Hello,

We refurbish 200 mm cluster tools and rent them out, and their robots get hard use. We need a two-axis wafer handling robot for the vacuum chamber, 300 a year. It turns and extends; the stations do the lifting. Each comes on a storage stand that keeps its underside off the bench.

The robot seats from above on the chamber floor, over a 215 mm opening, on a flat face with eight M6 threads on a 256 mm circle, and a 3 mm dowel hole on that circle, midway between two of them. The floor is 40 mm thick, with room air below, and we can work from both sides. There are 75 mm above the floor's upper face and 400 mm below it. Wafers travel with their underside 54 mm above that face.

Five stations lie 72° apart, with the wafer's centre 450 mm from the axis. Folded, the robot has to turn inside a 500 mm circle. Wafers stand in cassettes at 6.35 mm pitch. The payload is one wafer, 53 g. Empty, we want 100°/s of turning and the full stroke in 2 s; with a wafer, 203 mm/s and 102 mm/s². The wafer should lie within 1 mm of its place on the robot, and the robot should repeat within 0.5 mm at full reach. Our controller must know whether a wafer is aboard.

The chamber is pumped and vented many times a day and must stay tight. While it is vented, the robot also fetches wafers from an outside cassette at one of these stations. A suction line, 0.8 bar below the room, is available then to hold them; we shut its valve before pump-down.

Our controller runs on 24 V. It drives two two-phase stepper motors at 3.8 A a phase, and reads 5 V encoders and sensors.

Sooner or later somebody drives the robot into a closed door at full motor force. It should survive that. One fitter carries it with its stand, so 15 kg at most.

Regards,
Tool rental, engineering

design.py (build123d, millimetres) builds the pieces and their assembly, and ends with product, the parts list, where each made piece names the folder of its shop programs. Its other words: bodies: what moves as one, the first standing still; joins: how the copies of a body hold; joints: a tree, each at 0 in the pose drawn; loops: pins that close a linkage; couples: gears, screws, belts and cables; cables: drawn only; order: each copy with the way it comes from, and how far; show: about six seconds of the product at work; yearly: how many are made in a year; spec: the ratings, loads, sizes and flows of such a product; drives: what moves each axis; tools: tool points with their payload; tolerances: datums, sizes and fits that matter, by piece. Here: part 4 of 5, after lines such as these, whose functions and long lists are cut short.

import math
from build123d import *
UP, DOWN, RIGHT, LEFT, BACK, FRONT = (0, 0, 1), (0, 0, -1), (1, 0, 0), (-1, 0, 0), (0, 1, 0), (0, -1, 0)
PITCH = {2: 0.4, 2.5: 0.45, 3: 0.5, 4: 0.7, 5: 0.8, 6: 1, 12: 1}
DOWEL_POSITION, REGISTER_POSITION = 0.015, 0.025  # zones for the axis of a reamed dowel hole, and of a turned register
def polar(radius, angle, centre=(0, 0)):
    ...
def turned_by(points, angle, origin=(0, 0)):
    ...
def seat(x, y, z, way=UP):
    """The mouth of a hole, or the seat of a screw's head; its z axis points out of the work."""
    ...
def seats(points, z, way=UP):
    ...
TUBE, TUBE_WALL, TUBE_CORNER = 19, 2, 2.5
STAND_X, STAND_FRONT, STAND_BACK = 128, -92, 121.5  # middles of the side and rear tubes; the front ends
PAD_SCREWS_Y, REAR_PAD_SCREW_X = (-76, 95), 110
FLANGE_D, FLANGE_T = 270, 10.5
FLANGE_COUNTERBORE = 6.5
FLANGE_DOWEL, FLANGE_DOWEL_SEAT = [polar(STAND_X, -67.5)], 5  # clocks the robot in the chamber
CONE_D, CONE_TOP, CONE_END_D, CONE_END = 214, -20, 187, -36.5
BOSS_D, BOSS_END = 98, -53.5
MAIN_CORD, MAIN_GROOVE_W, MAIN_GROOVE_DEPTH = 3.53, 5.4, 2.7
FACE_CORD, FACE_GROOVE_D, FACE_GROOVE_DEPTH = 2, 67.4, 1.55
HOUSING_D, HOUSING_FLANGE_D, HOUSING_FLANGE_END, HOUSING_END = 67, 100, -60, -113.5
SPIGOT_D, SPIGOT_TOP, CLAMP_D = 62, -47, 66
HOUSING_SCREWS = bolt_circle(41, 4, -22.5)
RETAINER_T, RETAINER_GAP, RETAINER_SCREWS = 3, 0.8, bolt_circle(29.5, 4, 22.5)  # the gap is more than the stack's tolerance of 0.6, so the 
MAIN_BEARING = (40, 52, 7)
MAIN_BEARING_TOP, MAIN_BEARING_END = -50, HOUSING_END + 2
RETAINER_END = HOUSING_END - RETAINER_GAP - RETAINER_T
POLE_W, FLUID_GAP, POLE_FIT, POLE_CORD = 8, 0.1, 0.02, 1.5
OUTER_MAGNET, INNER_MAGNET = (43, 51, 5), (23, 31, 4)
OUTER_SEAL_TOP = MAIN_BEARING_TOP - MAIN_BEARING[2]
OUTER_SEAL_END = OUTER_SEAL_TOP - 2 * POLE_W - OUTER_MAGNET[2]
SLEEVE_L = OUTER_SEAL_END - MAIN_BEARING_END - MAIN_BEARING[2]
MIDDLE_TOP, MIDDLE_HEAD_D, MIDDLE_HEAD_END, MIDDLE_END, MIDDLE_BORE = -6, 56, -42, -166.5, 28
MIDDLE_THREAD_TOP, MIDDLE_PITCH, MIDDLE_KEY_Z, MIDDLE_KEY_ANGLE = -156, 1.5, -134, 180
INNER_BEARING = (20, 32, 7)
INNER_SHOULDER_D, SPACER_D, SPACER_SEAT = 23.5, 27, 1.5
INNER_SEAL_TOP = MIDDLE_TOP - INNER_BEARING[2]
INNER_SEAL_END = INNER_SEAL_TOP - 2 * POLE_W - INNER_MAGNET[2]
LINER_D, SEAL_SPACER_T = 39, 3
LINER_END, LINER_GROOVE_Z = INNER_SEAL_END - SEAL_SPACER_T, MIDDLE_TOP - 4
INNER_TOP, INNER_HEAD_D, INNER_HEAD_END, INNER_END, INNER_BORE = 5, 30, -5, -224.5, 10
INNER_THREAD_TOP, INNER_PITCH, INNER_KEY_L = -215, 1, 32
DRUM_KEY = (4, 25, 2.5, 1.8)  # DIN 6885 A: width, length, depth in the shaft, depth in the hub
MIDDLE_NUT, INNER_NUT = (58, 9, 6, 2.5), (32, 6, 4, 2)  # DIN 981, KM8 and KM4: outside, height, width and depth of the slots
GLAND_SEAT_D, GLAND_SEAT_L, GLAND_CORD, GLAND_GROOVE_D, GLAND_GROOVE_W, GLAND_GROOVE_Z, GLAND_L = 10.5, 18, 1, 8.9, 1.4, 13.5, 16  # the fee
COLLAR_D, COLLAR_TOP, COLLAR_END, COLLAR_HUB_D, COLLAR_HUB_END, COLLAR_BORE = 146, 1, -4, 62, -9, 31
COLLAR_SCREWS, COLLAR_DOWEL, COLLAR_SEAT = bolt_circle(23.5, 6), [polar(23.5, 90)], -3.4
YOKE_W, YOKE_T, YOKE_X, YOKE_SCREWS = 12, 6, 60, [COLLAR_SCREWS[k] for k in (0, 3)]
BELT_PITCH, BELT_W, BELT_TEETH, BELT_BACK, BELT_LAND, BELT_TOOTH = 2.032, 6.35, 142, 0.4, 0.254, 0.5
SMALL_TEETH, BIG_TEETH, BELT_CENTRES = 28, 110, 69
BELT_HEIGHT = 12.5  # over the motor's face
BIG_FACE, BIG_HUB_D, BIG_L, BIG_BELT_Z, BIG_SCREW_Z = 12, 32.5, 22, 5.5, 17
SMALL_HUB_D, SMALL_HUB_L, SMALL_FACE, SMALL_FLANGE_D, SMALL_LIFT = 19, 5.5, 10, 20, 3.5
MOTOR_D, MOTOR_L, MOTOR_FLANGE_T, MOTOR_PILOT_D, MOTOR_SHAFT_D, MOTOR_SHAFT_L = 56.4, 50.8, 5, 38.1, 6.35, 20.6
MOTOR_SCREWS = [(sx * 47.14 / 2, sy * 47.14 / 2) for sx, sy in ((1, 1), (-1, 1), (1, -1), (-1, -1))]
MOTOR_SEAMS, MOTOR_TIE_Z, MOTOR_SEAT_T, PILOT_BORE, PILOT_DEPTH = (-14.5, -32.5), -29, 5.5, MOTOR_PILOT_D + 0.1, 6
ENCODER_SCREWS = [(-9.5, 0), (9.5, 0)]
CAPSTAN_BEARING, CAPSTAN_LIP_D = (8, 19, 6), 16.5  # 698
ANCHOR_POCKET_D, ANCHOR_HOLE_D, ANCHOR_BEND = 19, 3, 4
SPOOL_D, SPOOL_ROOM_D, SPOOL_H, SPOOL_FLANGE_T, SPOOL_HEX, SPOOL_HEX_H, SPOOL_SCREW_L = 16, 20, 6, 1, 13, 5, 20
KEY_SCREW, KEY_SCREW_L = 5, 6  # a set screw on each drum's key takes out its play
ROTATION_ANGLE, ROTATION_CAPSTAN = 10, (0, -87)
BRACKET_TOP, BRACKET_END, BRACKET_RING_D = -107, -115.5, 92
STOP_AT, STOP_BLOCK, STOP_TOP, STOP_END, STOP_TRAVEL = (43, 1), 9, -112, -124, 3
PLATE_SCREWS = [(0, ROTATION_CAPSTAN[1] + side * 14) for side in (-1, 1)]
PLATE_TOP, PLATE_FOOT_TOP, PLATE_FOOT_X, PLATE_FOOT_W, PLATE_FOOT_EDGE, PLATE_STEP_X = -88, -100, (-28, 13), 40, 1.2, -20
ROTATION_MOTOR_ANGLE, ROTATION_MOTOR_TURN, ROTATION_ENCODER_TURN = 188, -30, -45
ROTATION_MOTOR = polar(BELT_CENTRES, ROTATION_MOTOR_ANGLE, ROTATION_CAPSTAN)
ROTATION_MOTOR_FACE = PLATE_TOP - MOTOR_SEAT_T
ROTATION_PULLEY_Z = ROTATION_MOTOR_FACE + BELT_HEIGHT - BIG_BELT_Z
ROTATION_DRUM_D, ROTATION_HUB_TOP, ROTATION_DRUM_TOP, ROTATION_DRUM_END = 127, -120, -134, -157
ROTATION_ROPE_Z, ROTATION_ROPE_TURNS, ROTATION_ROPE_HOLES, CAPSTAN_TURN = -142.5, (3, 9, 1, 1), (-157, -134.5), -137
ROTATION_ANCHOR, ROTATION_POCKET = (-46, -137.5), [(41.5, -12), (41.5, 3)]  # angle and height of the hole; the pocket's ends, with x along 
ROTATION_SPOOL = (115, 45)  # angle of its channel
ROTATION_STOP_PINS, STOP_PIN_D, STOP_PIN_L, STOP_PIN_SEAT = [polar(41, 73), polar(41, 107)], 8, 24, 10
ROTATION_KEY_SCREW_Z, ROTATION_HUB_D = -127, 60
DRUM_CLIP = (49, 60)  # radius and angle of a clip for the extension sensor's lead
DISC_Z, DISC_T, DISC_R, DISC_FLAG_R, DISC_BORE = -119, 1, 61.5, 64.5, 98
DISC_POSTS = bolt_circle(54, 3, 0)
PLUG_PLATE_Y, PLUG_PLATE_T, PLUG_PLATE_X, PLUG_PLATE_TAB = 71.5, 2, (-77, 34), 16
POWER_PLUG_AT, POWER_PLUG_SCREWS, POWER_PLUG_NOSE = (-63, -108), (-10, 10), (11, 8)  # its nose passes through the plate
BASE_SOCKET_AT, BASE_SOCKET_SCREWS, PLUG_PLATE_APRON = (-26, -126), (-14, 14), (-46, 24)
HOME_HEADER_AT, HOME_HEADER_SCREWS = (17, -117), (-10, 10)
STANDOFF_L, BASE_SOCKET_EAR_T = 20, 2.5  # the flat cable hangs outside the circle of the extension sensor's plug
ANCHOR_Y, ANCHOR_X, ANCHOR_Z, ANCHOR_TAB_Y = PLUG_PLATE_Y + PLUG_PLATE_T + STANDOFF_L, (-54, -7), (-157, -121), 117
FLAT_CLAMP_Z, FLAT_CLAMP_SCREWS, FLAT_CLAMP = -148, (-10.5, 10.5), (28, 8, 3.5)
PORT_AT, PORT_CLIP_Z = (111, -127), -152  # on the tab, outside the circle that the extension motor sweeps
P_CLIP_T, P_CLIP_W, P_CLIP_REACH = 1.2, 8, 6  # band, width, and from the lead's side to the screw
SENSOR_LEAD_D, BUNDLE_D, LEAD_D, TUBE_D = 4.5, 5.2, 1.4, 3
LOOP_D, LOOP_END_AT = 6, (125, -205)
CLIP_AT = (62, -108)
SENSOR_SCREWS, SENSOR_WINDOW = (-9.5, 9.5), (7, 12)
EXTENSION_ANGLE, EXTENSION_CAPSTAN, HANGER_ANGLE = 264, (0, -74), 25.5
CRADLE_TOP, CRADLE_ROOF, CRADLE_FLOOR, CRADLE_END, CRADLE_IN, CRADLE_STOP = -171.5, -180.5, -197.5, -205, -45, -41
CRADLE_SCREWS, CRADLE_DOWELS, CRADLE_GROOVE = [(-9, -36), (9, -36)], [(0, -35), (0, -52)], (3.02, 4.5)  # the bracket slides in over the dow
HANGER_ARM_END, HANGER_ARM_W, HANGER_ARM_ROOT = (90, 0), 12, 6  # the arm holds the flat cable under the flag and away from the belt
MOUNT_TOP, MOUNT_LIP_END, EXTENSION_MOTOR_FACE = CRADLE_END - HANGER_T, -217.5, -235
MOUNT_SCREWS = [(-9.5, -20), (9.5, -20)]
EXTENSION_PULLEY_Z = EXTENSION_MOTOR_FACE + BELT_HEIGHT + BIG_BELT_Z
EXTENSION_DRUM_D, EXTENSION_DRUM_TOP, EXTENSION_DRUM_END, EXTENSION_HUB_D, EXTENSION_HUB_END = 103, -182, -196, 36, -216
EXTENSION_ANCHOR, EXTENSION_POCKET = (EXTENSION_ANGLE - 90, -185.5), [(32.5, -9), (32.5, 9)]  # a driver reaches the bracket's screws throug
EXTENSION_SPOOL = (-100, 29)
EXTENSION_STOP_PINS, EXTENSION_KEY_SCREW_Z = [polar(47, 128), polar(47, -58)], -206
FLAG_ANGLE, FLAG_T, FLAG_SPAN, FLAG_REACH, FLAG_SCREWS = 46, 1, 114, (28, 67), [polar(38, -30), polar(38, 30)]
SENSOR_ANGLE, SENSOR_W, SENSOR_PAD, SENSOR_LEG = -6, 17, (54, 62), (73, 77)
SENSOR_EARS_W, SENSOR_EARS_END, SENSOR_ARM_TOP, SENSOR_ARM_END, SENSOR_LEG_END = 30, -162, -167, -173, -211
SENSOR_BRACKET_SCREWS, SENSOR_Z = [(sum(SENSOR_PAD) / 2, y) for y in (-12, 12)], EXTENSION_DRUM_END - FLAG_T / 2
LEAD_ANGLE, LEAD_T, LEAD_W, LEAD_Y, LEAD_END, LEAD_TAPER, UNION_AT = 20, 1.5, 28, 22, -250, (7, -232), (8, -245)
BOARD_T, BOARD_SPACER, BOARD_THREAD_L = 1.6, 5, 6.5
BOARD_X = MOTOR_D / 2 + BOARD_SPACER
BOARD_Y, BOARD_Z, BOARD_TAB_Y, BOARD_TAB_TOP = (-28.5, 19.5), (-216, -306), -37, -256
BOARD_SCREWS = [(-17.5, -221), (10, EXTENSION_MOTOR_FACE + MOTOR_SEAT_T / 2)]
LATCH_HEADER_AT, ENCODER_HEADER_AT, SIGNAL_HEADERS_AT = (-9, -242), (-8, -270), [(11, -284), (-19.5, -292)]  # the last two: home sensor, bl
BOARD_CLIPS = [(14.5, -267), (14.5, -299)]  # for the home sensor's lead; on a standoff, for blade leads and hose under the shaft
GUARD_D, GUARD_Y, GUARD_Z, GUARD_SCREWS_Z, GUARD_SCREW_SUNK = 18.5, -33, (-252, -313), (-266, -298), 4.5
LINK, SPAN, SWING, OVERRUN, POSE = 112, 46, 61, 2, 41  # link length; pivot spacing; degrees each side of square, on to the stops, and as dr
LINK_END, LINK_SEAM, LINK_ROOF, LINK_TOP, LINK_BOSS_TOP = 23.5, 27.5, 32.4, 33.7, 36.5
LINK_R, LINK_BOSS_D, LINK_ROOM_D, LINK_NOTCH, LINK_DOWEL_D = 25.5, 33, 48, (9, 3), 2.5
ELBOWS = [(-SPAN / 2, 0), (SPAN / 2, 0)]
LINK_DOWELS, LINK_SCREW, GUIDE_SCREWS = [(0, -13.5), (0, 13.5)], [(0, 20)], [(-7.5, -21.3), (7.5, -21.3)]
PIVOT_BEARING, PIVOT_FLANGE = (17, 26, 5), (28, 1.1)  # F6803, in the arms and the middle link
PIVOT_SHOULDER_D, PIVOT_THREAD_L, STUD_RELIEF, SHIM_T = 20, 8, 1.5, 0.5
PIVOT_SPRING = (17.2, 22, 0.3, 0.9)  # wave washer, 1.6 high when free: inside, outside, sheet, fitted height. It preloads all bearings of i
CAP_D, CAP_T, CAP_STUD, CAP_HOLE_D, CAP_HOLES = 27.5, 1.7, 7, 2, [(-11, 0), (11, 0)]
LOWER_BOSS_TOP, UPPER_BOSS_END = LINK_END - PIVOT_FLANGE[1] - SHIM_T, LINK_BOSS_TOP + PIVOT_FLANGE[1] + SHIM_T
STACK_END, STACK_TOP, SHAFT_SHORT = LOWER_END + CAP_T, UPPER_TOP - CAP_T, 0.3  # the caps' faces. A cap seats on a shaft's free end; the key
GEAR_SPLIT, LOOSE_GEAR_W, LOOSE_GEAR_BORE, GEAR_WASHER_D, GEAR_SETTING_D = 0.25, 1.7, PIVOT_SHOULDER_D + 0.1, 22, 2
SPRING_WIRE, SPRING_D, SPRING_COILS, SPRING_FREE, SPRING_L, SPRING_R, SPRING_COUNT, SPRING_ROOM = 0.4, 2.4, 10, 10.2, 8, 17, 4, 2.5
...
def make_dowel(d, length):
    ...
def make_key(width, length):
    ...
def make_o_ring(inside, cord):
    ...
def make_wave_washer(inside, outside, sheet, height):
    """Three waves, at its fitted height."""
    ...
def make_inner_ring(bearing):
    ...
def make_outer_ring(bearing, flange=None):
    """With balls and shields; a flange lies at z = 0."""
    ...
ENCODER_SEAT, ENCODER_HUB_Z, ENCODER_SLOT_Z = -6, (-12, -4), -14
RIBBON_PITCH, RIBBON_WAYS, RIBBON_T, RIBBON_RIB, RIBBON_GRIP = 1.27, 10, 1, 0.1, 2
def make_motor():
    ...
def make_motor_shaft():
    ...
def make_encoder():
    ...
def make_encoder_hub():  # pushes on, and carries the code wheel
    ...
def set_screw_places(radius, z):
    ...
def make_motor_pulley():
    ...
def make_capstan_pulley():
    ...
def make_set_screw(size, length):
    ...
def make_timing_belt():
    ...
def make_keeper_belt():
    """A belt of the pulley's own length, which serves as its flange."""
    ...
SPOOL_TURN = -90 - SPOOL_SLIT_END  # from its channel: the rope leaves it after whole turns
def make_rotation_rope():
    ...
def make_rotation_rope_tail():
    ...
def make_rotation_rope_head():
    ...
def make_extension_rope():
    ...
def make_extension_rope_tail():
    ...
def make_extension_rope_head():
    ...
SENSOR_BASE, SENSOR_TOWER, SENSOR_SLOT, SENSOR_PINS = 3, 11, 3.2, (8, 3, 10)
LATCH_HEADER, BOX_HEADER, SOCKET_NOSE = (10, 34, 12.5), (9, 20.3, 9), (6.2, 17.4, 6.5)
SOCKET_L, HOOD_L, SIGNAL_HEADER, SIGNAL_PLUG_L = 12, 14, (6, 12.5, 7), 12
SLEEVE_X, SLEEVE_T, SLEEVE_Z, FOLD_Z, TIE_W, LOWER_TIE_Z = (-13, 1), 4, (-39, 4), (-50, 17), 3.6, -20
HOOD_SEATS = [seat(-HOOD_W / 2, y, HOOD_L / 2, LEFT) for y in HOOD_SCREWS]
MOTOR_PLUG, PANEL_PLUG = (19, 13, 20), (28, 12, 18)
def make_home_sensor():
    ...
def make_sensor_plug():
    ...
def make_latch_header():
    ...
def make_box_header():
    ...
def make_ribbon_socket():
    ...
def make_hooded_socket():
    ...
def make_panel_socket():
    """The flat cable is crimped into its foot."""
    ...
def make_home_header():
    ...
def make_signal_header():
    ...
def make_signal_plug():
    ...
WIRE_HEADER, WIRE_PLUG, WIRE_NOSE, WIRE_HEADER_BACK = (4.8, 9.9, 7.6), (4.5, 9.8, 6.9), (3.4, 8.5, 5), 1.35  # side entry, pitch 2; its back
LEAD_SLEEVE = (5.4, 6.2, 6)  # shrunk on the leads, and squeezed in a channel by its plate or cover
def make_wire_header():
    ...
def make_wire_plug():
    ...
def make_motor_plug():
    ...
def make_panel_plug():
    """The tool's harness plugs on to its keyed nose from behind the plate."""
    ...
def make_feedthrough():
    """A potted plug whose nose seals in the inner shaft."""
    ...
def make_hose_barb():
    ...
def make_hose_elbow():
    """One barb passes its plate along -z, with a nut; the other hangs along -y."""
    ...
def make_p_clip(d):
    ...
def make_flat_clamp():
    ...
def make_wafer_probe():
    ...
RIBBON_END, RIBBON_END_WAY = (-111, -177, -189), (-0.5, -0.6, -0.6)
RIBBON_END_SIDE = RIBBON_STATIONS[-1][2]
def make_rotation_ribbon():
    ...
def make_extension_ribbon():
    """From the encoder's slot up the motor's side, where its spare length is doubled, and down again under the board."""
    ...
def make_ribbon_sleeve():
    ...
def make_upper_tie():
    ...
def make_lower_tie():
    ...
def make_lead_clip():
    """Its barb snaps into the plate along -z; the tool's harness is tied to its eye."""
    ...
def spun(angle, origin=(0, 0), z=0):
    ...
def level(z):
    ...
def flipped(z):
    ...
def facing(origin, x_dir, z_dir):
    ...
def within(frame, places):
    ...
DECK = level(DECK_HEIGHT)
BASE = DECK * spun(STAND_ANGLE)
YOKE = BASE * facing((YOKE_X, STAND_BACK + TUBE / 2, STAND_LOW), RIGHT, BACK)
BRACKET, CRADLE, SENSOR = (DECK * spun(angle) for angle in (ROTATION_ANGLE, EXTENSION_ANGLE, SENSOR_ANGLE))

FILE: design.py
MIDDLE, INNER, FLAG, LEAD = (DECK * spun(angle) for angle in (MIDDLE_KEY_ANGLE, INNER_SHAFT_ANGLE, FLAG_ANGLE, LEAD_ANGLE))

HANGER = DECK * spun(HANGER_ANGLE, turned_by([EXTENSION_CAPSTAN], EXTENSION_ANGLE)[0])
MOUNT = HANGER * Pos(0, -BELT_CENTRES)
CAPSTANS = [BRACKET * spun(CAPSTAN_TURN, ROTATION_CAPSTAN), CRADLE * Pos(*EXTENSION_CAPSTAN)]
CAPSTAN_PULLEYS = [CAPSTANS[0] * level(ROTATION_PULLEY_Z), CAPSTANS[1] * flipped(EXTENSION_PULLEY_Z)]
CAPSTAN_BEARINGS = [*[CAPSTANS[0] * level(ROTATION_CAPSTAN_Z[k]) for k in (0, 2)], *[CAPSTANS[1] * flipped(EXTENSION_CAPSTAN_Z[k]) for k in (0, 2)]]
MOTORS = [BRACKET * spun(ROTATION_MOTOR_TURN, ROTATION_MOTOR, ROTATION_MOTOR_FACE), MOUNT * level(EXTENSION_MOTOR_FACE)]
MOTOR_SHAFTS = [motor * spun(70) for motor in MOTORS]
ENCODERS = [MOTORS[0] * spun(ROTATION_ENCODER_TURN, z=-MOTOR_L), MOTORS[1] * level(-MOTOR_L)]
BELTS = [BRACKET * spun(ROTATION_MOTOR_ANGLE - 180, ROTATION_MOTOR, ROTATION_MOTOR_FACE + BELT_HEIGHT), MOTORS[1] * spun(90, z=BELT_HEIGHT)]
MAIN_BEARINGS = [level(OUTER_SEAL_TOP), level(MAIN_BEARING_END)]
OUTER_POLES, INNER_POLES = ([DECK * level(top - POLE_W), DECK * flipped(end + POLE_W)] for top, end in ((OUTER_SEAL_TOP, OUTER_SEAL_END), (INNER_SEAL_TOP, INNER_SEAL_END)))
SHAFT_BEARINGS = [level(INNER_SEAL_TOP), level(MIDDLE_END)]
HOME_SENSORS = [BRACKET * facing((0, PLUG_PLATE_Y, ROTATION_SENSOR_Z), UP, FRONT), SENSOR * facing((SENSOR_LEG[0], 0, SENSOR_Z), UP, LEFT)]
PLATE_BACK, ANCHOR_BACK, ANCHOR_TAB = PLUG_PLATE_Y + PLUG_PLATE_T, ANCHOR_Y + PLUG_PLATE_T, ANCHOR_X[0] + PLUG_PLATE_T
PANEL_PLUG_AT = BRACKET * Pos(POWER_PLUG_AT[0], PLUG_PLATE_Y - PANEL_PLUG[1] / 2, POWER_PLUG_AT[1])
PANEL_SOCKET_AT = BRACKET * facing((BASE_SOCKET_AT[0], ANCHOR_BACK, BASE_SOCKET_AT[1]), UP, BACK)
HOME_HEADER_FRAME = BRACKET * facing((HOME_HEADER_AT[0], PLATE_BACK, HOME_HEADER_AT[1]), LEFT, BACK)
CLIP = BRACKET * facing((PLUG_PLATE_X[1], *CLIP_AT), BACK, RIGHT)
BOARD = MOUNT * facing((BOARD_X, 0, BOARD_Z[0]), BACK, RIGHT)
LATCH_AT, BOX_AT, *SIGNAL_AT = (BOARD * Pos(*point, BOARD_T) for point in on_board([LATCH_HEADER_AT, ENCODER_HEADER_AT, *SIGNAL_HEADERS_AT]))
BOX_AT *= spun(-90)
GUARD = MOUNT * Pos(BOARD_X + BOARD_T / 2, GUARD_Y)
HOSE_ELBOWS = [LEAD * facing((UNION_AT[0], LEAD_Y + LEAD_T, UNION_AT[1]), LEFT, BACK), BRACKET * facing((ANCHOR_TAB, *PORT_AT), BACK, RIGHT)]  # the second is the tool's port
CLIP_STANDOFFS = [CRADLE * CRADLE_CLIP_SEAT, BOARD * Pos(*on_board(BOARD_CLIPS)[1], BOARD_T)]
SENSOR_CLIPS = [DECK * spun(DRUM_CLIP[1]) * facing((DRUM_CLIP[0], 0, ROTATION_DRUM_END), RIGHT, DOWN), CRADLE * facing(CRADLE_CLIP_SEAT.position, BACK, LEFT) * level(STANDOFF_L),
                BOARD * Pos(*on_board(BOARD_CLIPS)[0], BOARD_T)]
BUNDLE_CLIP, HOSE_CLIP = CLIP_STANDOFFS[1] * level(STANDOFF_L + 2 * P_CLIP_T), BRACKET * facing((ANCHOR_TAB, *PORT_CLIP_AT), BACK, RIGHT)
# The flat cable's clips: under the hanger's arm, back to back with the bundle clip under the shaft, and on the anchor plate's leg
LOOP_CLIPS = [HANGER * facing((*HANGER_ARM_END, MOUNT_TOP), BACK, DOWN), BUNDLE_CLIP * flipped(0), BRACKET * facing((ANCHOR_TAB, *LOOP_CLIP_AT), FRONT, RIGHT)]
FLAT_CLAMP_AT = BRACKET * facing((BASE_SOCKET_AT[0], ANCHOR_BACK, FLAT_CLAMP_Z), RIGHT, BACK)
CLIP_NUTS = [*[BOARD * Pos(*point) * flipped(0) for point in on_board(BOARD_CLIPS)], HOSE_CLIP * flipped(-PLUG_PLATE_T), *[FLAT_CLAMP_AT * Pos(x, 0) * flipped(-PLUG_PLATE_T) for x in FLAT_CLAMP_SCREWS],
             LOOP_CLIPS[2] * flipped(-PLUG_PLATE_T)]
HANGING_PLUG = DECK * Location((52, -20, -266), (35, -35, 0))
HANGING_SOCKET = DECK * facing(RIBBON_END, RIBBON_END_SIDE.cross(-Vector(RIBBON_END_WAY)), -Vector(RIBBON_END_WAY)) * level(SOCKET_NOSE[2] - SOCKET_L + RIBBON_GRIP)

IDLER = DECK * spun(IDLER_TURN, (-SPAN, 0))
DRIVE_ARM, IDLER_ARM = (DECK * spun(LOWER_ANGLE, (x, 0)) for x in (0, -SPAN))
MIDDLE_LINK = DECK * Pos(*polar(LINK, LOWER_ANGLE, (-SPAN / 2, 0)))
FRONT_UPPER, REAR_UPPER = (MIDDLE_LINK * spun(UPPER_ANGLE, elbow) for elbow in ELBOWS)
CARRIER = DECK * Pos(2 * polar(LINK, LOWER_ANGLE)[0], 0)
WRIST_CAPS = [FRONT_UPPER * at_wrist(FRONT_ARM), REAR_UPPER * at_wrist(REAR_ARM)]
GEARS = [FRONT_UPPER * spun(180 + GEAR_LEAD, z=GEAR_Z), DRIVE_ARM * spun(180, (LINK, 0)) * flipped(GEAR_Z)]
FREE_ENDS = [IDLER * level(STACK_END), FRONT_UPPER * level(STACK_END), REAR_UPPER * flipped(STACK_TOP)]  # of the idler pin and both gear shafts, with z along the shaft
KEYED_ENDS = [FRONT_UPPER * flipped(STACK_TOP), REAR_UPPER * level(STACK_END)]
PIVOT_BEARINGS = [place for end, far in zip(FREE_ENDS, (IDLER * flipped(LOWER_BOSS_TOP), FRONT_UPPER * flipped(LOWER_BOSS_TOP), REAR_UPPER * level(UPPER_BOSS_END))) for place in (end * level(PIVOT_SPRING[3]), far)]
LINK_BEARINGS = [arm * side * level(-PIVOT_FLANGE[1]) for arm in (FRONT_UPPER, REAR_UPPER) for side in (level(LINK_END), flipped(LINK_BOSS_TOP))]
WRIST_BEARINGS = [wrist * side * level(-WRIST_FLANGE[1]) for wrist in WRIST_CAPS for side in (flipped(FORK_FLOOR), level(FORK_ROOF))]
UPPER_GUIDE, LOWER_GUIDE = MIDDLE_LINK * level(LINK_TOP + GUIDE_SPACER), MIDDLE_LINK * level(LINK_END - GUIDE_FOOT)
WIRE_PLATES = [UPPER_GUIDE * facing((0, GUIDE_Y[0], 0), RIGHT, FRONT), LOWER_GUIDE * facing((0, GUIDE_Y[0] - WIRE_PLATE_T, 0), RIGHT, BACK)]
WIRE_HEADERS = [CARRIER * Pos(*SENSOR_BOARD_AT, SENSOR_BOARD_Z + BOARD_T) * facing((side * (SENSOR_BOARD_PADS - WIRE_HEADER_BACK), 0, WIRE_HEADER[0] / 2), UP, (side, 0, 0)) for side in (1, -1)]
GUIDE_WAY_Y, NOTCH_Z = GUIDE_Y[0] + GUIDE_WAY_W / 2, (NOTCH_FLOOR + CARRIER_TOP) / 2
LEAD_SLEEVES = [*[guide * seat(GUIDE_BEND, GUIDE_WAY_Y, side * GUIDE_BEND, RIGHT) for guide, side in ((LOWER_GUIDE, -1), (UPPER_GUIDE, 1))], CARRIER * seat(POCKET_X[1] + 1, LEAD_NOTCH[0], NOTCH_Z, RIGHT)]
HOSE_BARB = CARRIER * seat(BLADE_ROOT, BARB_Y, BARB_Z, RIGHT)

WASHER_T, LOCK_T = 1, 1.6
HOUSING_SEATS = within(BASE, seats(HOUSING_SCREWS, HOUSING_FLANGE_END, DOWN))
SLOT_SEATS = [BRACKET * seat(*STOP_AT, BRACKET_TOP), *within(MOUNT, seats(MOUNT_SCREWS, CRADLE_END))]
PLATE_SEATS = within(BRACKET, seats(PLATE_SCREWS, PLATE_FOOT_TOP))  # hexagon heads: a spanner reaches them under the pulley, with the belt on
KEY_SCREWS = [shaft * seat(d / 2 + DRUM_KEY[0] - DRUM_KEY[2] + KEY_SCREW_L, 0, z, RIGHT)
              for shaft, d, z in ((MIDDLE, MAIN_BEARING[0], ROTATION_KEY_SCREW_Z), (INNER, INNER_BEARING[0], EXTENSION_KEY_SCREW_Z))]
PAD_SEATS = seats([*[(x, y) for x in both(2 * STAND_X) for y in PAD_SCREWS_Y], *[(x, STAND_BACK) for x in both(2 * REAR_PAD_SCREW_X)]], -FLANGE_T)
SPOOLS = [DECK * spun(spool[0] + SPOOL_TURN, spool_centre(spool), z) for spool, z in ((ROTATION_SPOOL, ROTATION_DRUM_END), (EXTENSION_SPOOL, EXTENSION_DRUM_END))]
SPOOL_SEATS = [spool * flipped(-SPOOL_HEX_H) for spool in SPOOLS]
ROPE_SEATS = [DECK * spun(angle) * facing((ends[0][0] + ANCHOR_POCKET_D / 2, 0, z), UP, LEFT) for (angle, z), ends in ((ROTATION_ANCHOR, ROTATION_POCKET), (EXTENSION_ANCHOR, EXTENSION_POCKET))]


def set_screws(pulleys, bore_d, length, z):
    """The first on the shaft's flat, the second square to it."""
    return [pulley * set_screw_places(bore_d / 2 - flat + length, z)[k] for pulley in pulleys for k, flat in enumerate((FLAT_DEPTH, 0))]


if __name__ == "__main__":
    stand_foot, stand_arm, stand_post, stand_cap, side_pad = make_stand_foot(), make_stand_arm(), make_stand_post(), make_stand_cap(), make_side_pad()
    outer_pole, inner_pole, pivot_cap, wrist_cap, wire_plate = make_outer_pole_ring(), make_inner_pole_ring(), make_pivot_cap(), make_wrist_cap(), make_wire_plate()
    motor, motor_shaft, encoder, encoder_hub, adjuster = make_motor(), make_motor_shaft(), make_encoder(), make_encoder_hub(), make_rope_adjuster()
    motor_pulley, capstan_pulley, timing_belt = make_motor_pulley(), make_capstan_pulley(), make_timing_belt()
    home_sensor, sensor_plug, signal_header, signal_plug, ribbon_socket = make_home_sensor(), make_sensor_plug(), make_signal_header(), make_signal_plug(), make_ribbon_socket()
    pivot_outer, pivot_inner, wrist_pin = make_outer_ring(PIVOT_BEARING, PIVOT_FLANGE), make_inner_ring(PIVOT_BEARING), make_wrist_pin()
    wrist_outer, wrist_inner = make_outer_ring(WRIST_BEARING, WRIST_FLANGE), make_inner_ring(WRIST_BEARING)
    sides = both(2 * STAND_X)
    assembly = Compound(children=[
        *[BASE * facing((x, STAND_BACK, STAND_LOW), FRONT, DOWN) * stand_foot for x in sides],  # Stand foot
        *[BASE * facing((x, STAND_BACK, STAND_LOW), UP, BACK) * stand_post for x in sides],  # Stand post
        *[BASE * facing((x, STAND_BACK, STAND_TOP), FRONT, UP) * stand_arm for x in sides],  # Stand arm
        BASE * Pos(-RAIL_L / 2, STAND_BACK, STAND_LOW) * make_stand_tie(),  # Stand tie-1
        BASE * Pos(-RAIL_L / 2, STAND_BACK, STAND_TOP) * make_stand_rail(),  # Stand rail-1
        *[BASE * facing((x, STAND_FRONT, z), RIGHT, BACK) * stand_cap for z in (STAND_LOW, STAND_TOP) for x in sides],  # Stand cap
        *[BASE * Pos(x, 0, -FLANGE_T) * side_pad for x in sides],  # Side pad
        BASE * Pos(0, STAND_BACK, -FLANGE_T) * make_rear_pad(),  # Rear pad-1
        *[BASE * place * make_sunk_screw(4, 25) for place in PAD_SEATS],  # Pad screw
        BASE * Pos(STAND_X, 0, STAND_TOP - TUBE / 2 + TUBE_WALL) * ring(6.4, 10, TUBE - TUBE_WALL),  # Stand sleeve-1
        BASE * Pos(STAND_X, 0, -FLANGE_COUNTERBORE) * make_socket_screw(6, 40),  # Stand bolt-1
        BASE * Pos(STAND_X, 0) * flipped(STAND_TOP - TUBE / 2) * make_nut(6),  # Stand nut-1
        YOKE * make_lifting_yoke(),  # Lifting yoke-1
        *[YOKE * place * make_socket_screw(4, 40) for place in seats(YOKE_SCREWS, YOKE_T)],  # Yoke screw

        BASE * make_flange(),  # Flange-1
        BASE * Pos(*FLANGE_DOWEL[0], FLANGE_DOWEL_SEAT - FLANGE_T - 8) * make_dowel(3, 8),  # Flange dowel-1
        BASE * level(MAIN_GROOVE_DEPTH - FLANGE_T - MAIN_CORD / 2) * make_o_ring(CONE_D, MAIN_CORD),  # Chamber O-ring-1
        BASE * level(BOSS_END + FACE_GROOVE_DEPTH / 2) * make_o_ring(SPIGOT_D + 1, FACE_CORD),  # Housing O-ring-1
        BASE * make_housing(),  # Housing-1
        *[place * ring(5.1, 8.8, LOCK_T) for place in [*HOUSING_SEATS, *[place * level(WASHER_T) for place in SLOT_SEATS + PLATE_SEATS], *SPOOL_SEATS]],  # Lock washer
        *[place * level(LOCK_T) * make_socket_screw(5, 16) for place in HOUSING_SEATS],  # Housing screw
        *[DECK * place * make_outer_ring(MAIN_BEARING) for place in MAIN_BEARINGS],  # Main bearing outer ring
        *[DECK * place * make_inner_ring(MAIN_BEARING) for place in MAIN_BEARINGS],  # Main bearing inner ring
        *[place * outer_pole for place in OUTER_POLES],  # Outer pole ring
        *[place * seal_fluid(MAIN_BEARING) for place in OUTER_POLES],  # Outer seal fluid
        *[DECK * level(z) * make_o_ring(MAIN_BEARING[1] - 2.7, POLE_CORD) for z in (OUTER_SEAL_TOP - POLE_W / 2, OUTER_SEAL_END + POLE_W / 2)],  # Outer pole O-ring
        DECK * level(OUTER_SEAL_END + POLE_W) * ring(*OUTER_MAGNET),  # Outer seal magnet-1
        DECK * level(OUTER_SEAL_END - SLEEVE_L) * make_bearing_sleeve(),  # Bearing sleeve-1
        BASE * level(RETAINER_END) * make_bearing_retainer(),  # Bearing retainer-1
        *[BASE * place * make_sunk_screw(2.5, 8) for place in seats(RETAINER_SCREWS, RETAINER_END, DOWN)],  # Retainer screw

        MIDDLE * make_middle_shaft(),  # Middle shaft-1
        MIDDLE * key_place(MAIN_BEARING[0], DRUM_KEY, MIDDLE_KEY_Z) * make_key(*DRUM_KEY[:2]),  # Rotation key-1
        DECK * level(ROTATION_HUB_TOP) * make_drum_spacer(),  # Drum spacer-1
        DECK * make_rotation_drum(),  # Rotation drum-1
        DECK * flipped(ROTATION_DRUM_END) * make_ring_nut(MAIN_BEARING[0], *MIDDLE_NUT),  # Rotation nut-1
        *[DECK * Pos(*point, ROTATION_DRUM_TOP) * ring(3.2, 6, DISC_Z - ROTATION_DRUM_TOP) for point in DISC_POSTS],  # Disc spacer
        DECK * level(DISC_Z) * make_home_disc(),  # Home disc-1
        *[DECK * place * make_button_screw(20) for place in seats(DISC_POSTS, DISC_Z + DISC_T)],  # Disc screw
        *[DECK * Pos(*point, ROTATION_DRUM_TOP - STOP_PIN_SEAT) * make_dowel(STOP_PIN_D, STOP_PIN_L) for point in ROTATION_STOP_PINS],  # Rotation stop pin
        *[DECK * place * make_outer_ring(INNER_BEARING) for place in SHAFT_BEARINGS],  # Shaft bearing outer ring
        *[DECK * place * make_inner_ring(INNER_BEARING) for place in SHAFT_BEARINGS],  # Shaft bearing inner ring
        DECK * make_seal_liner(),  # Seal liner-1
        DECK * level(LINER_GROOVE_Z) * make_o_ring(LINER_D - 2.7, POLE_CORD),  # Liner O-ring-1
        DECK * level(LINER_END) * make_seal_spacer(),  # Seal spacer-1
        *[place * inner_pole for place in INNER_POLES],  # Inner pole ring
        *[place * seal_fluid(INNER_BEARING) for place in INNER_POLES],  # Inner seal fluid
        *[DECK * level(z) * make_o_ring(INNER_BEARING[1] - 2.7, POLE_CORD) for z in (INNER_SEAL_TOP - POLE_W / 2, INNER_SEAL_END + POLE_W / 2)],  # Inner pole O-ring
        DECK * level(INNER_SEAL_END + POLE_W) * ring(*INNER_MAGNET),  # Inner seal magnet-1
        DECK * make_collar(),  # Collar-1
        DECK * Pos(*COLLAR_DOWEL[0], MIDDLE_TOP - 4.5) * make_dowel(3, 10),  # Collar dowel-1
        *[DECK * place * make_socket_screw(4, 10) for place in seats(COLLAR_SCREWS, COLLAR_SEAT)],  # Collar screw

        INNER * make_inner_shaft(),  # Inner shaft-1
        DECK * level(EXTENSION_DRUM_TOP - SPACER_SEAT) * make_shaft_spacer(),  # Shaft spacer-1
        INNER * key_place(INNER_BEARING[0], DRUM_KEY, EXTENSION_HUB_END + INNER_KEY_L / 2) * make_key(DRUM_KEY[0], INNER_KEY_L),  # Extension key-1
        INNER * make_extension_drum(),  # Extension drum-1
        *[DECK * Pos(*point, EXTENSION_DRUM_END - 4) * make_dowel(4, 12) for point in EXTENSION_STOP_PINS],  # Extension stop pin

        FLAG * level(EXTENSION_DRUM_END - FLAG_T) * make_home_flag(),  # Home flag-1
        *[FLAG * place * make_button_screw(6) for place in seats(FLAG_SCREWS, EXTENSION_DRUM_END - FLAG_T, DOWN)],  # Flag screw
        LEAD * make_lead_bracket(),  # Lead bracket-1
        DECK * flipped(EXTENSION_HUB_END - LEAD_T) * make_ring_nut(INNER_BEARING[0], *INNER_NUT),  # Extension nut-1
        INNER * level(INNER_END) * make_feedthrough(),  # Feedthrough-1
        INNER * level(INNER_END + GLAND_GROOVE_Z) * make_o_ring(GLAND_SEAT_D - 2 * GLAND_CORD + 0.2, GLAND_CORD),  # Feedthrough O-ring-1
        *[place * make_hose_elbow() for place in HOSE_ELBOWS],  # Hose elbow
        *[place * flipped(-t) * make_nut(3) for place, t in zip(HOSE_ELBOWS, (LEAD_T, PLUG_PLATE_T))],  # Hose nut

        BRACKET * make_rotation_bracket(),  # Rotation bracket-1
        BRACKET * CLAMP_SCREW_SEAT * make_socket_screw(4, 30),  # Clamp screw-1
        BRACKET * Pos(*STOP_AT) * make_stop_block(),  # Stop block-1
        *[place * ring(5.3, 10, WASHER_T) for place in [*SLOT_SEATS, *PLATE_SEATS]],  # Washer
        SLOT_SEATS[0] * level(WASHER_T + LOCK_T) * make_socket_screw(5, 16),  # Stop screw-1
        BRACKET * make_motor_plate(),  # Motor plate-1
        *[place * level(WASHER_T + LOCK_T) * make_hex_screw(16) for place in PLATE_SEATS],  # Plate screw
        CAPSTANS[0] * level(ROTATION_CAPSTAN_Z[0]) * make_rotation_capstan(),  # Rotation capstan-1
        BRACKET * make_rotation_rope(),  # Rotation rope-1
        BRACKET * make_rotation_rope_tail(),  # Rotation rope tail-1
        BRACKET * make_rotation_rope_head(),  # Rotation rope head-1
        CAPSTAN_PULLEYS[0] * level(BIG_BELT_Z + BELT_W / 2 + 0.2) * make_keeper_belt(),  # Keeper belt-1

        CRADLE * make_extension_bracket(),  # Extension bracket-1
        *[CRADLE * Pos(*point, ROTATION_DRUM_END - 4.2) * make_dowel(3, 8) for point in CRADLE_DOWELS],  # Bracket dowel
        *[CRADLE * place * make_socket_screw(5, 25) for place in seats(CRADLE_SCREWS, CRADLE_TOP, DOWN)],  # Bracket screw
        CAPSTANS[1] * flipped(EXTENSION_CAPSTAN_Z[0]) * make_extension_capstan(),  # Extension capstan-1
        CRADLE * make_extension_rope(),  # Extension rope-1
        CRADLE * make_extension_rope_tail(),  # Extension rope tail-1
        CRADLE * make_extension_rope_head(),  # Extension rope head-1
        HANGER * make_hanger(),  # Hanger-1
        *[HANGER * place * make_socket_screw(4, 12) for place in seats(HANGER_HOLES, MOUNT_TOP, DOWN)],  # Hanger screw
        MOUNT * make_motor_mount(),  # Motor mount-1
        *[place * level(WASHER_T + LOCK_T) * make_socket_screw(5, 16) for place in SLOT_SEATS[1:]],  # Mount screw
        MOTORS[1] * Pos(*MOTOR_SCREWS[3], -MOTOR_FLANGE_T) * make_motor_post(),  # Motor post-1

        *[place * make_outer_ring(CAPSTAN_BEARING) for place in CAPSTAN_BEARINGS],  # Capstan bearing outer ring
        *[place * make_inner_ring(CAPSTAN_BEARING) for place in CAPSTAN_BEARINGS],  # Capstan bearing inner ring
        *[place * adjuster for place in SPOOLS],  # Rope adjuster
        *[place * level(LOCK_T) * make_hex_screw(SPOOL_SCREW_L) for place in SPOOL_SEATS],  # Adjuster screw
        *[place * make_rope_seat() for place in ROPE_SEATS],  # Rope seat
        *[place * make_set_screw(KEY_SCREW, KEY_SCREW_L) for place in KEY_SCREWS],  # Key set screw
        *[place * capstan_pulley for place in CAPSTAN_PULLEYS],  # Capstan pulley
        *[place * make_set_screw(4, 12) for place in set_screws(CAPSTAN_PULLEYS, CAPSTAN_BEARING[0], 12, BIG_SCREW_Z)],  # Capstan set screw
        *[place * motor for place in MOTORS],  # Motor
        *[place * motor_shaft for place in MOTOR_SHAFTS],  # Motor shaft
        *[MOTORS[0] * place * make_socket_screw(4, 12) for place in seats(MOTOR_SCREWS[1:], -MOTOR_FLANGE_T, DOWN)],  # Upper motor screw
        MOTORS[0] * seat(*MOTOR_SCREWS[0], -MOTOR_FLANGE_T, DOWN) * make_socket_screw(4, 10),  # Short motor screw-1
        *[MOTORS[1] * place * make_socket_screw(4, 10) for place in seats(MOTOR_SCREWS[:3], -MOTOR_FLANGE_T, DOWN)],  # Lower motor screw
        *[place * level(SMALL_LIFT) * motor_pulley for place in MOTOR_SHAFTS],  # Motor pulley
        *[place * make_set_screw(3, 6) for place in set_screws(MOTOR_SHAFTS, MOTOR_SHAFT_D, 6, SMALL_LIFT + SMALL_HUB_L / 2)],  # Motor set screw
        *[place * timing_belt for place in BELTS],  # Timing belt
        *[place * encoder for place in ENCODERS],  # Encoder
        *[place * level(ENCODER_HUB_Z[0]) * encoder_hub for place in ENCODERS],  # Encoder hub
        *[case * place * make_socket_screw(2.5, 10) for case in ENCODERS for place in seats(ENCODER_SCREWS, ENCODER_SEAT, DOWN)],  # Encoder screw
        MOTORS[0] * spun(-140, z=MOTOR_TIE_Z) * make_upper_tie(),  # Upper cable tie-1
        MOTORS[1] * level(LOWER_TIE_Z) * make_lower_tie(),  # Lower cable tie-1
        DECK * make_rotation_ribbon(),  # Rotation ribbon-1
        MOTORS[1] * make_extension_ribbon(),  # Extension ribbon-1
        MOTORS[1] * make_ribbon_sleeve(),  # Ribbon sleeve-1

        BRACKET * make_plug_plate(),  # Plug plate-1
        *[BRACKET * seat(x, PLATE_BACK, z, BACK) * make_pan_screw(3, 8) for x, z in PLUG_PLATE_HOLES[:4]],  # Plug plate screw
        PANEL_PLUG_AT * make_panel_plug(),  # Panel plug-1
        PANEL_SOCKET_AT * make_panel_socket(),  # Panel header-1
        *[BRACKET * seat(x, PLATE_BACK, z, BACK) * make_standoff() for x, z in PLUG_PLATE_HOLES[6:]],  # Header standoff
        *[BRACKET * seat(x, y, z, way) * make_pan_screw(3, 10) for y, way in ((PLUG_PLATE_Y, FRONT), (ANCHOR_BACK + BASE_SOCKET_EAR_T, BACK)) for x, z in PLUG_PLATE_HOLES[6:]],  # Header screw
        BRACKET * make_anchor_plate(),  # Anchor plate-1
        FLAT_CLAMP_AT * make_flat_clamp(),  # Flat cable clamp-1
        *[FLAT_CLAMP_AT * Pos(x, 0, FLAT_CLAMP[2]) * make_pan_screw(3, 10) for x in FLAT_CLAMP_SCREWS],  # Flat clamp screw
        *[place * make_clip_standoff() for place in CLIP_STANDOFFS],  # Clip standoff
        *[place * make_p_clip(SENSOR_LEAD_D) for place in SENSOR_CLIPS],  # Sensor lead clip
        BUNDLE_CLIP * make_p_clip(BUNDLE_D),  # Bundle clip-1
        HOSE_CLIP * make_p_clip(TUBE_D),  # Hose clip-1
        *[place * make_p_clip(LOOP_D) for place in LOOP_CLIPS],  # Loop clip
        *[place * level(2 * P_CLIP_T) * make_pan_screw(3, 8) for place in (*SENSOR_CLIPS, LOOP_CLIPS[0], HOSE_CLIP, LOOP_CLIPS[2])],  # Clip screw
        BUNDLE_CLIP * level(2 * P_CLIP_T) * make_pan_screw(3, 10),  # Long clip screw-1
        *[place * make_nut(3) for place in CLIP_NUTS],  # Clip nut
        HOME_HEADER_FRAME * make_home_header(),  # Home header-1
        *[BRACKET * seat(x, PLATE_BACK + BASE_SOCKET_EAR_T, z, BACK) * make_pan_screw(3, 8) for x, z in HOME_HEADER_HOLES],  # Home header screw
        *[BRACKET * seat(x, PLUG_PLATE_Y, z, FRONT) * make_nut(3) for x, z in HOME_HEADER_HOLES],  # Home header nut
        CLIP * make_lead_clip(),  # Lead clip-1
        SENSOR * make_sensor_bracket(),  # Sensor bracket-1
        *[SENSOR * place * make_socket_screw(3, 10) for place in seats(SENSOR_BRACKET_SCREWS, SENSOR_EARS_END, DOWN)],  # Sensor bracket screw
        *[place * home_sensor for place in HOME_SENSORS],  # Home sensor
        *[place * sensor_plug for place in HOME_SENSORS],  # Sensor plug
        *[sensor * Pos(x, 0, SENSOR_BASE) * make_pan_screw(3, 8) for sensor in HOME_SENSORS for x in SENSOR_SCREWS],  # Sensor screw
        *[HOME_SENSORS[0] * Pos(x, 0) * flipped(-PLUG_PLATE_T) * spun(90) * make_nut(3) for x in SENSOR_SCREWS],  # Sensor nut

        BOARD * make_connector_board(),  # Connector board-1
        *[BOARD * Pos(*point, -BOARD_SPACER) * ring(3.2, 6, BOARD_SPACER) for point in on_board(BOARD_SCREWS)],  # Board spacer
        *[BOARD * Pos(*point, BOARD_T) * make_pan_screw(3, 12) for point in on_board(BOARD_SCREWS)],  # Board screw
        GUARD * make_cable_guard(),  # Cable guard-1
        *[GUARD * seat(GUARD_D / 2 - GUARD_SCREW_SUNK, 0, z, RIGHT) * make_pan_screw(3, 12) for z in GUARD_SCREWS_Z],  # Guard screw
        LATCH_AT * make_latch_header(),  # Latch header-1
        LATCH_AT * level(LATCH_HEADER[2]) * make_hooded_socket(),  # Hooded socket-1
        *[LATCH_AT * level(LATCH_HEADER[2]) * place * make_pan_screw(2.5, 12) for place in HOOD_SEATS],  # Hood screw
        BOX_AT * make_box_header(),  # Box header-1
        *[place * ribbon_socket for place in (BOX_AT * level(BOX_HEADER[2]), HANGING_SOCKET)],  # Ribbon socket
        *[place * signal_header for place in SIGNAL_AT],  # Signal header
        *[place * level(SIGNAL_HEADER[2]) * signal_plug for place in SIGNAL_AT],  # Signal plug
        HANGING_PLUG * make_motor_plug(),  # Motor plug-1

        IDLER * make_idler_bracket(),  # Idler bracket-1
        IDLER * make_idler_pin(),  # Idler pin-1
        *[IDLER * Pos(*point, COLLAR_TOP - 4) * make_dowel(3, 8) for point in IDLER_DOWELS],  # Idler dowel
        *[IDLER * place * make_socket_screw(4, 30) for place in seats(IDLER_SCREWS, IDLER_SCREW_SEAT)],  # Idler screw
        IDLER_ARM * make_idler_arm(),  # Idler arm-1
        DRIVE_ARM * make_drive_arm(),  # Drive arm-1
        INNER * Pos(*HUB_DOWEL[0], INNER_TOP - 3.8) * make_dowel(3, 8),  # Hub dowel-1
        *[INNER * place * make_socket_screw(3, 16) for place in seats(HUB_SCREWS, HUB_SCREW_SEAT)],  # Hub screw
        MIDDLE_LINK * make_link_case(),  # Link case-1
        MIDDLE_LINK * make_link_lid(),  # Link lid-1
        *[MIDDLE_LINK * Pos(*point, LINK_END + 0.1) * make_dowel(LINK_DOWEL_D, 10) for point in LINK_DOWELS],  # Link dowel
        MIDDLE_LINK * Pos(*LINK_SCREW[0], LINK_TOP) * make_sunk_screw(3, 10),  # Link screw-1
        GEARS[0] * make_split_gear_shaft(),  # Split gear shaft-1
        *[GEARS[0] * place * seat(-SPRING_L / 2, 0, GEAR_SPLIT, RIGHT) * make_gear_spring() for place in SPRING_PLACES],  # Gear spring
        GEARS[0] * spun(-2 * GEAR_LEAD, z=GEAR_SPLIT) * make_loose_gear(),  # Loose gear-1
        GEARS[0] * level(GEAR_HUB - SHIM_T) * ring(PIVOT_BEARING[0] + 0.05, GEAR_WASHER_D, SHIM_T),  # Gear washer-1
        GEARS[1] * make_gear_shaft(),  # Gear shaft-1
        *[place * key_place(PIVOT_BEARING[0], ELBOW_KEY, ELBOW_KEY_Z) * make_key(*ELBOW_KEY[:2]) for place in GEARS],  # Elbow key
        *[place * pivot_outer for place in PIVOT_BEARINGS],  # Pivot bearing outer ring
        *[place * pivot_inner for place in PIVOT_BEARINGS],  # Pivot bearing inner ring
        *[place * pivot_outer for place in LINK_BEARINGS],  # Link bearing outer ring
        *[place * pivot_inner for place in LINK_BEARINGS],  # Link bearing inner ring
        *[place * level(-SHIM_T) * ring(PIVOT_BEARING[0] + 0.05, PIVOT_SHOULDER_D, SHIM_T) for place in LINK_BEARINGS],  # Shim
        *[place * make_wave_washer(*PIVOT_SPRING) for place in FREE_ENDS],  # Pivot wave washer
        *[place * flipped(0) * pivot_cap for place in FREE_ENDS + KEYED_ENDS],  # Pivot cap
        FRONT_UPPER * make_front_upper_arm(),  # Front upper arm-1
        REAR_UPPER * make_rear_upper_arm(),  # Rear upper arm-1
        UPPER_GUIDE * make_upper_wire_block(),  # Upper wire block-1
        LOWER_GUIDE * make_lower_wire_block(),  # Lower wire block-1
        *[MIDDLE_LINK * Pos(*point, LINK_TOP) * ring(2.7, 4.5, GUIDE_SPACER) for point in GUIDE_SCREWS],  # Wire block spacer
        *[UPPER_GUIDE * place * make_socket_screw(2.5, 30) for place in seats(GUIDE_SCREWS, GUIDE_SEAT)],  # Wire block screw
        *[place * wire_plate for place in WIRE_PLATES],  # Wire plate
        *[guide * seat(x, GUIDE_Y[0] - WIRE_PLATE_T, way * z, FRONT) * make_pan_screw(2, 4) for guide, way in ((UPPER_GUIDE, 1), (LOWER_GUIDE, -1)) for x, z in WIRE_PLATE_SCREWS],  # Wire plate screw

        *[place * wrist_outer for place in WRIST_BEARINGS],  # Wrist bearing outer ring
        *[place * wrist_inner for place in WRIST_BEARINGS],  # Wrist bearing inner ring
        *[place * wrist_cap for place in WRIST_CAPS],  # Wrist cap

        *[cap * place * make_sunk_screw(3, 8) for cap in WRIST_CAPS for place in seats(WRIST_SCREWS, WRIST_TOP)],  # Wrist cap screw
        *[cap * Pos(*point, WRIST_TOP - 8.2) * make_dowel(3, 8) for cap in WRIST_CAPS for point in WRIST_DOWELS],  # Wrist cap dowel
        CARRIER * make_wrist_bracket(),  # Wrist bracket-1
        *[CARRIER * Pos(*point, (FORK_FLOOR + FORK_ROOF - WRIST_PIN_L) / 2) * wrist_pin for point in WRISTS],  # Wrist pin
        *[CARRIER * Pos(*point, LUG_TOP) * make_wave_washer(*WRIST_SPRING) for point in WRISTS],  # Wrist wave washer
        CARRIER * make_carrier(),  # Carrier-1
        *[CARRIER * seat(x, CARRIER_Y[0] - WRIST_BAR_DOWEL_SEAT, WRIST_BAR_MID, BACK) * make_dowel(3, 10) for x in WRIST_BAR_DOWELS],  # Carrier dowel
        *[CARRIER * seat(x, WRIST_WEB_Y, WRIST_BAR_MID, FRONT) * make_button_screw(20) for x in WRIST_BAR_SCREWS],  # Carrier screw
        CARRIER * Pos(*SENSOR_BOARD_AT, SENSOR_BOARD_Z) * make_sensor_board(),  # Sensor board-1
        *[CARRIER * place * make_pan_screw(2, 6) for place in seats(SENSOR_BOARD_POSTS, SENSOR_BOARD_Z + BOARD_T)],  # Sensor board screw
        *[place * make_wire_header() for place in WIRE_HEADERS],  # Wire header
        *[place * level(WIRE_HEADER[2]) * make_wire_plug() for place in WIRE_HEADERS],  # Wire plug
        *[place * ring(*LEAD_SLEEVE) for place in LEAD_SLEEVES],  # Lead sleeve
        CARRIER * level(CARRIER_TOP) * make_carrier_cover(),  # Carrier cover-1
        *[CARRIER * place * make_sunk_screw(2, 6) for place in seats(COVER_SCREWS, CARRIER_TOP + COVER_T)],  # Cover screw
        CARRIER * make_blade(),  # Blade-1
        CARRIER * level(BLADE_END - SHEET_T) * make_blade_sheet(),  # Blade sheet-1
        *[CARRIER * place * make_set_screw(3, LEVELLING_SCREW_L) for place in seats(LEVELLING_SCREWS, SHELF_TOP + LEVELLING_SCREW_L)],  # Levelling screw
        *[CARRIER * place * make_sunk_screw(3, 12) for place in seats(BLADE_SCREWS, GUARD_TOP)],  # Blade screw
        *[CARRIER * Pos(*point, BLADE_TOP - PROBE_T) * make_wafer_probe() for point in PROBES],  # Wafer probe
        HOSE_BARB * make_hose_barb(),  # Hose barb-1
    ])


def copies(name, *numbers):
    return [f"{name}-{k}" for k in numbers or (1,)]


def every(name, count):
    return copies(name, *range(1, count + 1))


def one(*names):
    return [f"{name}-1" for name in names]


def rings(bearing, *numbers):
    return copies(f"{bearing} outer ring", *numbers) + copies(f"{bearing} inner ring", *numbers)


def spot(frame, x=0, y=0, z=0):
    return [round(v, 3) for v in (frame * Pos(x, y, z)).position]


def heading(frame, way):
    return [round(v, 4) for v in (frame * Pos(*way)).position - frame.position]


def made(material, finish, *names, **more):
    return {name: {"folder": name.lower().replace(" ", "_"), "material": material, "finish": finish, **more} for name in names}


def standard(size, *names):
    return {name: {"bought": size, "finish": "stainless steel"} for name in names}


def unit(description, material, finish, grams, *threads, **more):
    return {"bought": description, "material": material, "finish": finish, "grams": grams, **({"threads": list(threads)} if threads else {}), **more}


def thread(d, start, end, male=False, pitch=None):
    return {"male": male, "d": d, "pitch": pitch or PITCH[d], "from": list(start), "to": list(end)}


def bearing(name, description, outer_grams, inner_grams):
    return {f"{name} {part} ring": unit(description, "stainless steel 420", "ground steel", grams) for part, grams in (("outer", outer_grams), ("inner", inner_grams))}


def wire_rope(name, length, running_grams):
    description = f"wire rope 7 x 49, stainless, 1 mm, pre-stretched, {length} long, with two swaged stops"
    return {name + part: unit(description, "stainless steel 304", ROPE_GREY, grams, flexible=True) for part, grams in (("", running_grams), (" tail", 0.6), (" head", 0.1))}


def cap_threads(low, high):
    return [thread(4, (0, 0, low), (0, 0, low + PIVOT_THREAD_L)), thread(4, (0, 0, high), (0, 0, high - PIVOT_THREAD_L))]


def set_screw_threads(size, bore_d, hub_d, z):
    return [thread(size, (*polar(bore_d / 2 - FLAT_DEPTH, angle), z), (*polar(hub_d / 2, angle), z)) for angle in (0, -90)]


def dowel_fits(points, z, *registers):
    return {"features": [{"at": [round(x, 3), round(y, 3), z], "size": "H7", "position": DOWEL_POSITION} for x, y in points] + list(registers)}


def register(d, z, size):
    return {"at": [0, 0, z], "d": d, "size": size, "position": REGISTER_POSITION}


MOTOR = "stepper motor size 23, round, two phases of 0.37 ohm, 3.8 A from a 24 V chopper, 0.58 N m, double shaft 6.35"
ENCODER = "optical kit encoder 5 V, 500 lines with index, bore 6.35"
FLUID = "ferrofluid for vacuum seals, PFPE base, 44 mT, vapour pressure under 1e-8 Pa"
CAST_GREY, RIBBON_GREY, RED = "#cfd0cc paint", "#c9ccce plastic", "#a8281c plastic"
ROPE_GREY = "#77746c paint"
PIECES = {
    # The rotation motor's short screw ends inside its plate, under the big pulley's rim.
    # The elbow gears run with the bearings' vacuum grease.
    # Both long shafts are cut from quenched and tempered bar.
    **made("mild steel S235", "#4d453c paint", "Stand foot", "Stand post", "Stand arm", "Stand tie", "Stand rail", "Stand cap"),
    **made("acetal (POM)", "white plastic", "Side pad", "Rear pad"),
    **made("acetal (POM)", "black plastic", "Cable guard"),
    **made("aluminium 6061-T6", "aluminium", "Flange", "Collar", "Rotation drum", "Extension drum", "Hanger", "Motor mount", "Sensor bracket", "Drive arm", "Idler arm", "Idler bracket", "Link case", "Link lid",
           "Front upper arm", "Rear upper arm", "Wrist cap", "Wrist bracket", "Carrier", "Blade", "Upper wire block", "Lower wire block"),
    **made("aluminium A356", CAST_GREY, "Rotation bracket", "Motor plate", "Extension bracket"),
    **made("aluminium 5052-H32", "aluminium", "Plug plate", "Anchor plate", "Lead bracket", "Carrier cover", "Blade sheet"),
    **made("aluminium 5052-H32", "black paint", "Home disc", "Home flag"),
    **made("stainless steel 304", "blackened steel", "Wire plate"),
    **made("stainless steel 303", "stainless steel", "Housing", "Bearing retainer", "Bearing sleeve", "Drum spacer", "Seal liner", "Seal spacer", "Shaft spacer", "Stop block", "Rotation capstan",
           "Extension capstan", "Rope adjuster", "Rope seat"),
    **made("stainless steel 303", "stainless steel", "Motor post", threads=[thread(4, (0, 0, STUD_RELIEF), (0, 0, POST_STUD), True)]),
    **made("stainless steel 303", "stainless steel", "Pivot cap", threads=[thread(4, (0, 0, -STUD_RELIEF), (0, 0, -CAP_STUD), True)]),
    **made("stainless steel 303", "stainless steel", "Idler pin", threads=[thread(4, (0, 0, STACK_END), (0, 0, STACK_END + PIVOT_THREAD_L))]),
    **made("stainless steel 303", "ground steel", "Wrist pin"),
    **made("stainless steel 420", "ground steel", "Gear shaft", threads=cap_threads(*GEAR_SHAFT_ENDS)),
    **made("stainless steel 420", "ground steel", "Split gear shaft", threads=cap_threads(*SPLIT_SHAFT_ENDS)),
    **made("stainless steel 420", "ground steel", "Middle shaft", threads=[thread(MAIN_BEARING[0], (0, 0, MIDDLE_END), (0, 0, MIDDLE_THREAD_TOP), True, MIDDLE_PITCH)]),
    **made("stainless steel 420", "ground steel", "Inner shaft", threads=[thread(INNER_BEARING[0], (0, 0, INNER_END), (0, 0, INNER_THREAD_TOP), True, INNER_PITCH)]),
    **made("stainless steel 430", "stainless steel", "Outer pole ring", "Inner pole ring"),
    **made("phosphor bronze", "bronze", "Loose gear"),
    **made("stainless steel 304", "stainless steel", "Gear spring", "Lifting yoke"),
    **made("FR4", "#2f7d4a plastic", "Connector board", "Sensor board"),
    **standard("ISO4762 M2.5x10", "Encoder screw"), **standard("ISO4762 M2.5x30", "Wire block screw"),
    **standard("ISO4762 M3x16", "Hub screw"), **standard("ISO4762 M3x10", "Sensor bracket screw"),
    **standard("ISO4762 M4x10", "Collar screw", "Lower motor screw", "Short motor screw"), **standard("ISO4762 M4x12", "Hanger screw", "Upper motor screw"), **standard("ISO4762 M4x30", "Clamp screw", "Idler screw"), **standard("ISO4762 M4x40", "Yoke screw"),
    **standard("ISO4017 M5x16", "Plate screw"), **standard("ISO4017 M5x20", "Adjuster screw"), **standard("ISO4762 M5x16", "Housing screw", "Stop screw", "Mount screw"), **standard("ISO4762 M5x25", "Bracket screw"),
    **standard("ISO4762 M6x40", "Stand bolt"), **standard("ISO4032 M6", "Stand nut"), **standard("ISO4032 M3", "Sensor nut", "Home header nut", "Hose nut", "Clip nut"), **standard("ISO7089 M5", "Washer"),
    **standard("ISO10642 M2x6", "Cover screw"), **standard("ISO10642 M2.5x8", "Retainer screw"), **standard("ISO10642 M3x8", "Wrist cap screw"), **standard("ISO10642 M3x10", "Link screw"),
    **standard("ISO10642 M3x12", "Blade screw"), **standard("ISO10642 M4x25", "Pad screw"),
    **standard("ISO7380 M3x6", "Flag screw"), **standard("ISO7380 M3x20", "Carrier screw", "Disc screw"),
    **standard("ISO7045 M2x4", "Wire plate screw"), **standard("ISO7045 M2x6", "Sensor board screw"), **standard("ISO7045 M3x8", "Plug plate screw", "Clip screw", "Sensor screw", "Home header screw"),
    **standard("ISO7045 M2.5x12", "Hood screw"), **standard("ISO7045 M3x10", "Header screw", "Flat clamp screw", "Long clip screw"),
    **standard("ISO7045 M3x12", "Board screw", "Guard screw"), **standard("ISO4026 M3x6", "Motor set screw", "Levelling screw"), **standard("ISO4026 M4x12", "Capstan set screw"), **standard("ISO4026 M5x6", "Key set screw"),
    **standard("ISO2338 2.5x10", "Link dowel"), **standard("ISO2338 3x8", "Flange dowel", "Bracket dowel", "Idler dowel", "Hub dowel", "Wrist cap dowel"), **standard("ISO2338 3x10", "Collar dowel", "Carrier dowel"),
    **standard("ISO2338 4x12", "Extension stop pin"), **standard("ISO2338 8x24", "Rotation stop pin"),
    **bearing("Main bearing", "deep groove ball bearing 6808, stainless, PFPE vacuum grease, 40 x 52 x 7", 22, 11),
    **bearing("Shaft bearing", "deep groove ball bearing 6804, stainless, PFPE vacuum grease, 20 x 32 x 7", 11, 7),
    **bearing("Capstan bearing", "deep groove ball bearing 698, 8 x 19 x 6", 4.7, 2.5),
    **bearing("Pivot bearing", "flanged ball bearing F6803, stainless, PFPE vacuum grease, 17 x 26 x 5", 5.6, 3),
    **bearing("Link bearing", "flanged ball bearing F6803, stainless, PFPE vacuum grease, 17 x 26 x 5", 5.6, 3),
    **bearing("Wrist bearing", "flanged ball bearing F6800, stainless, PFPE vacuum grease, 10 x 19 x 5", 4.2, 1.8),
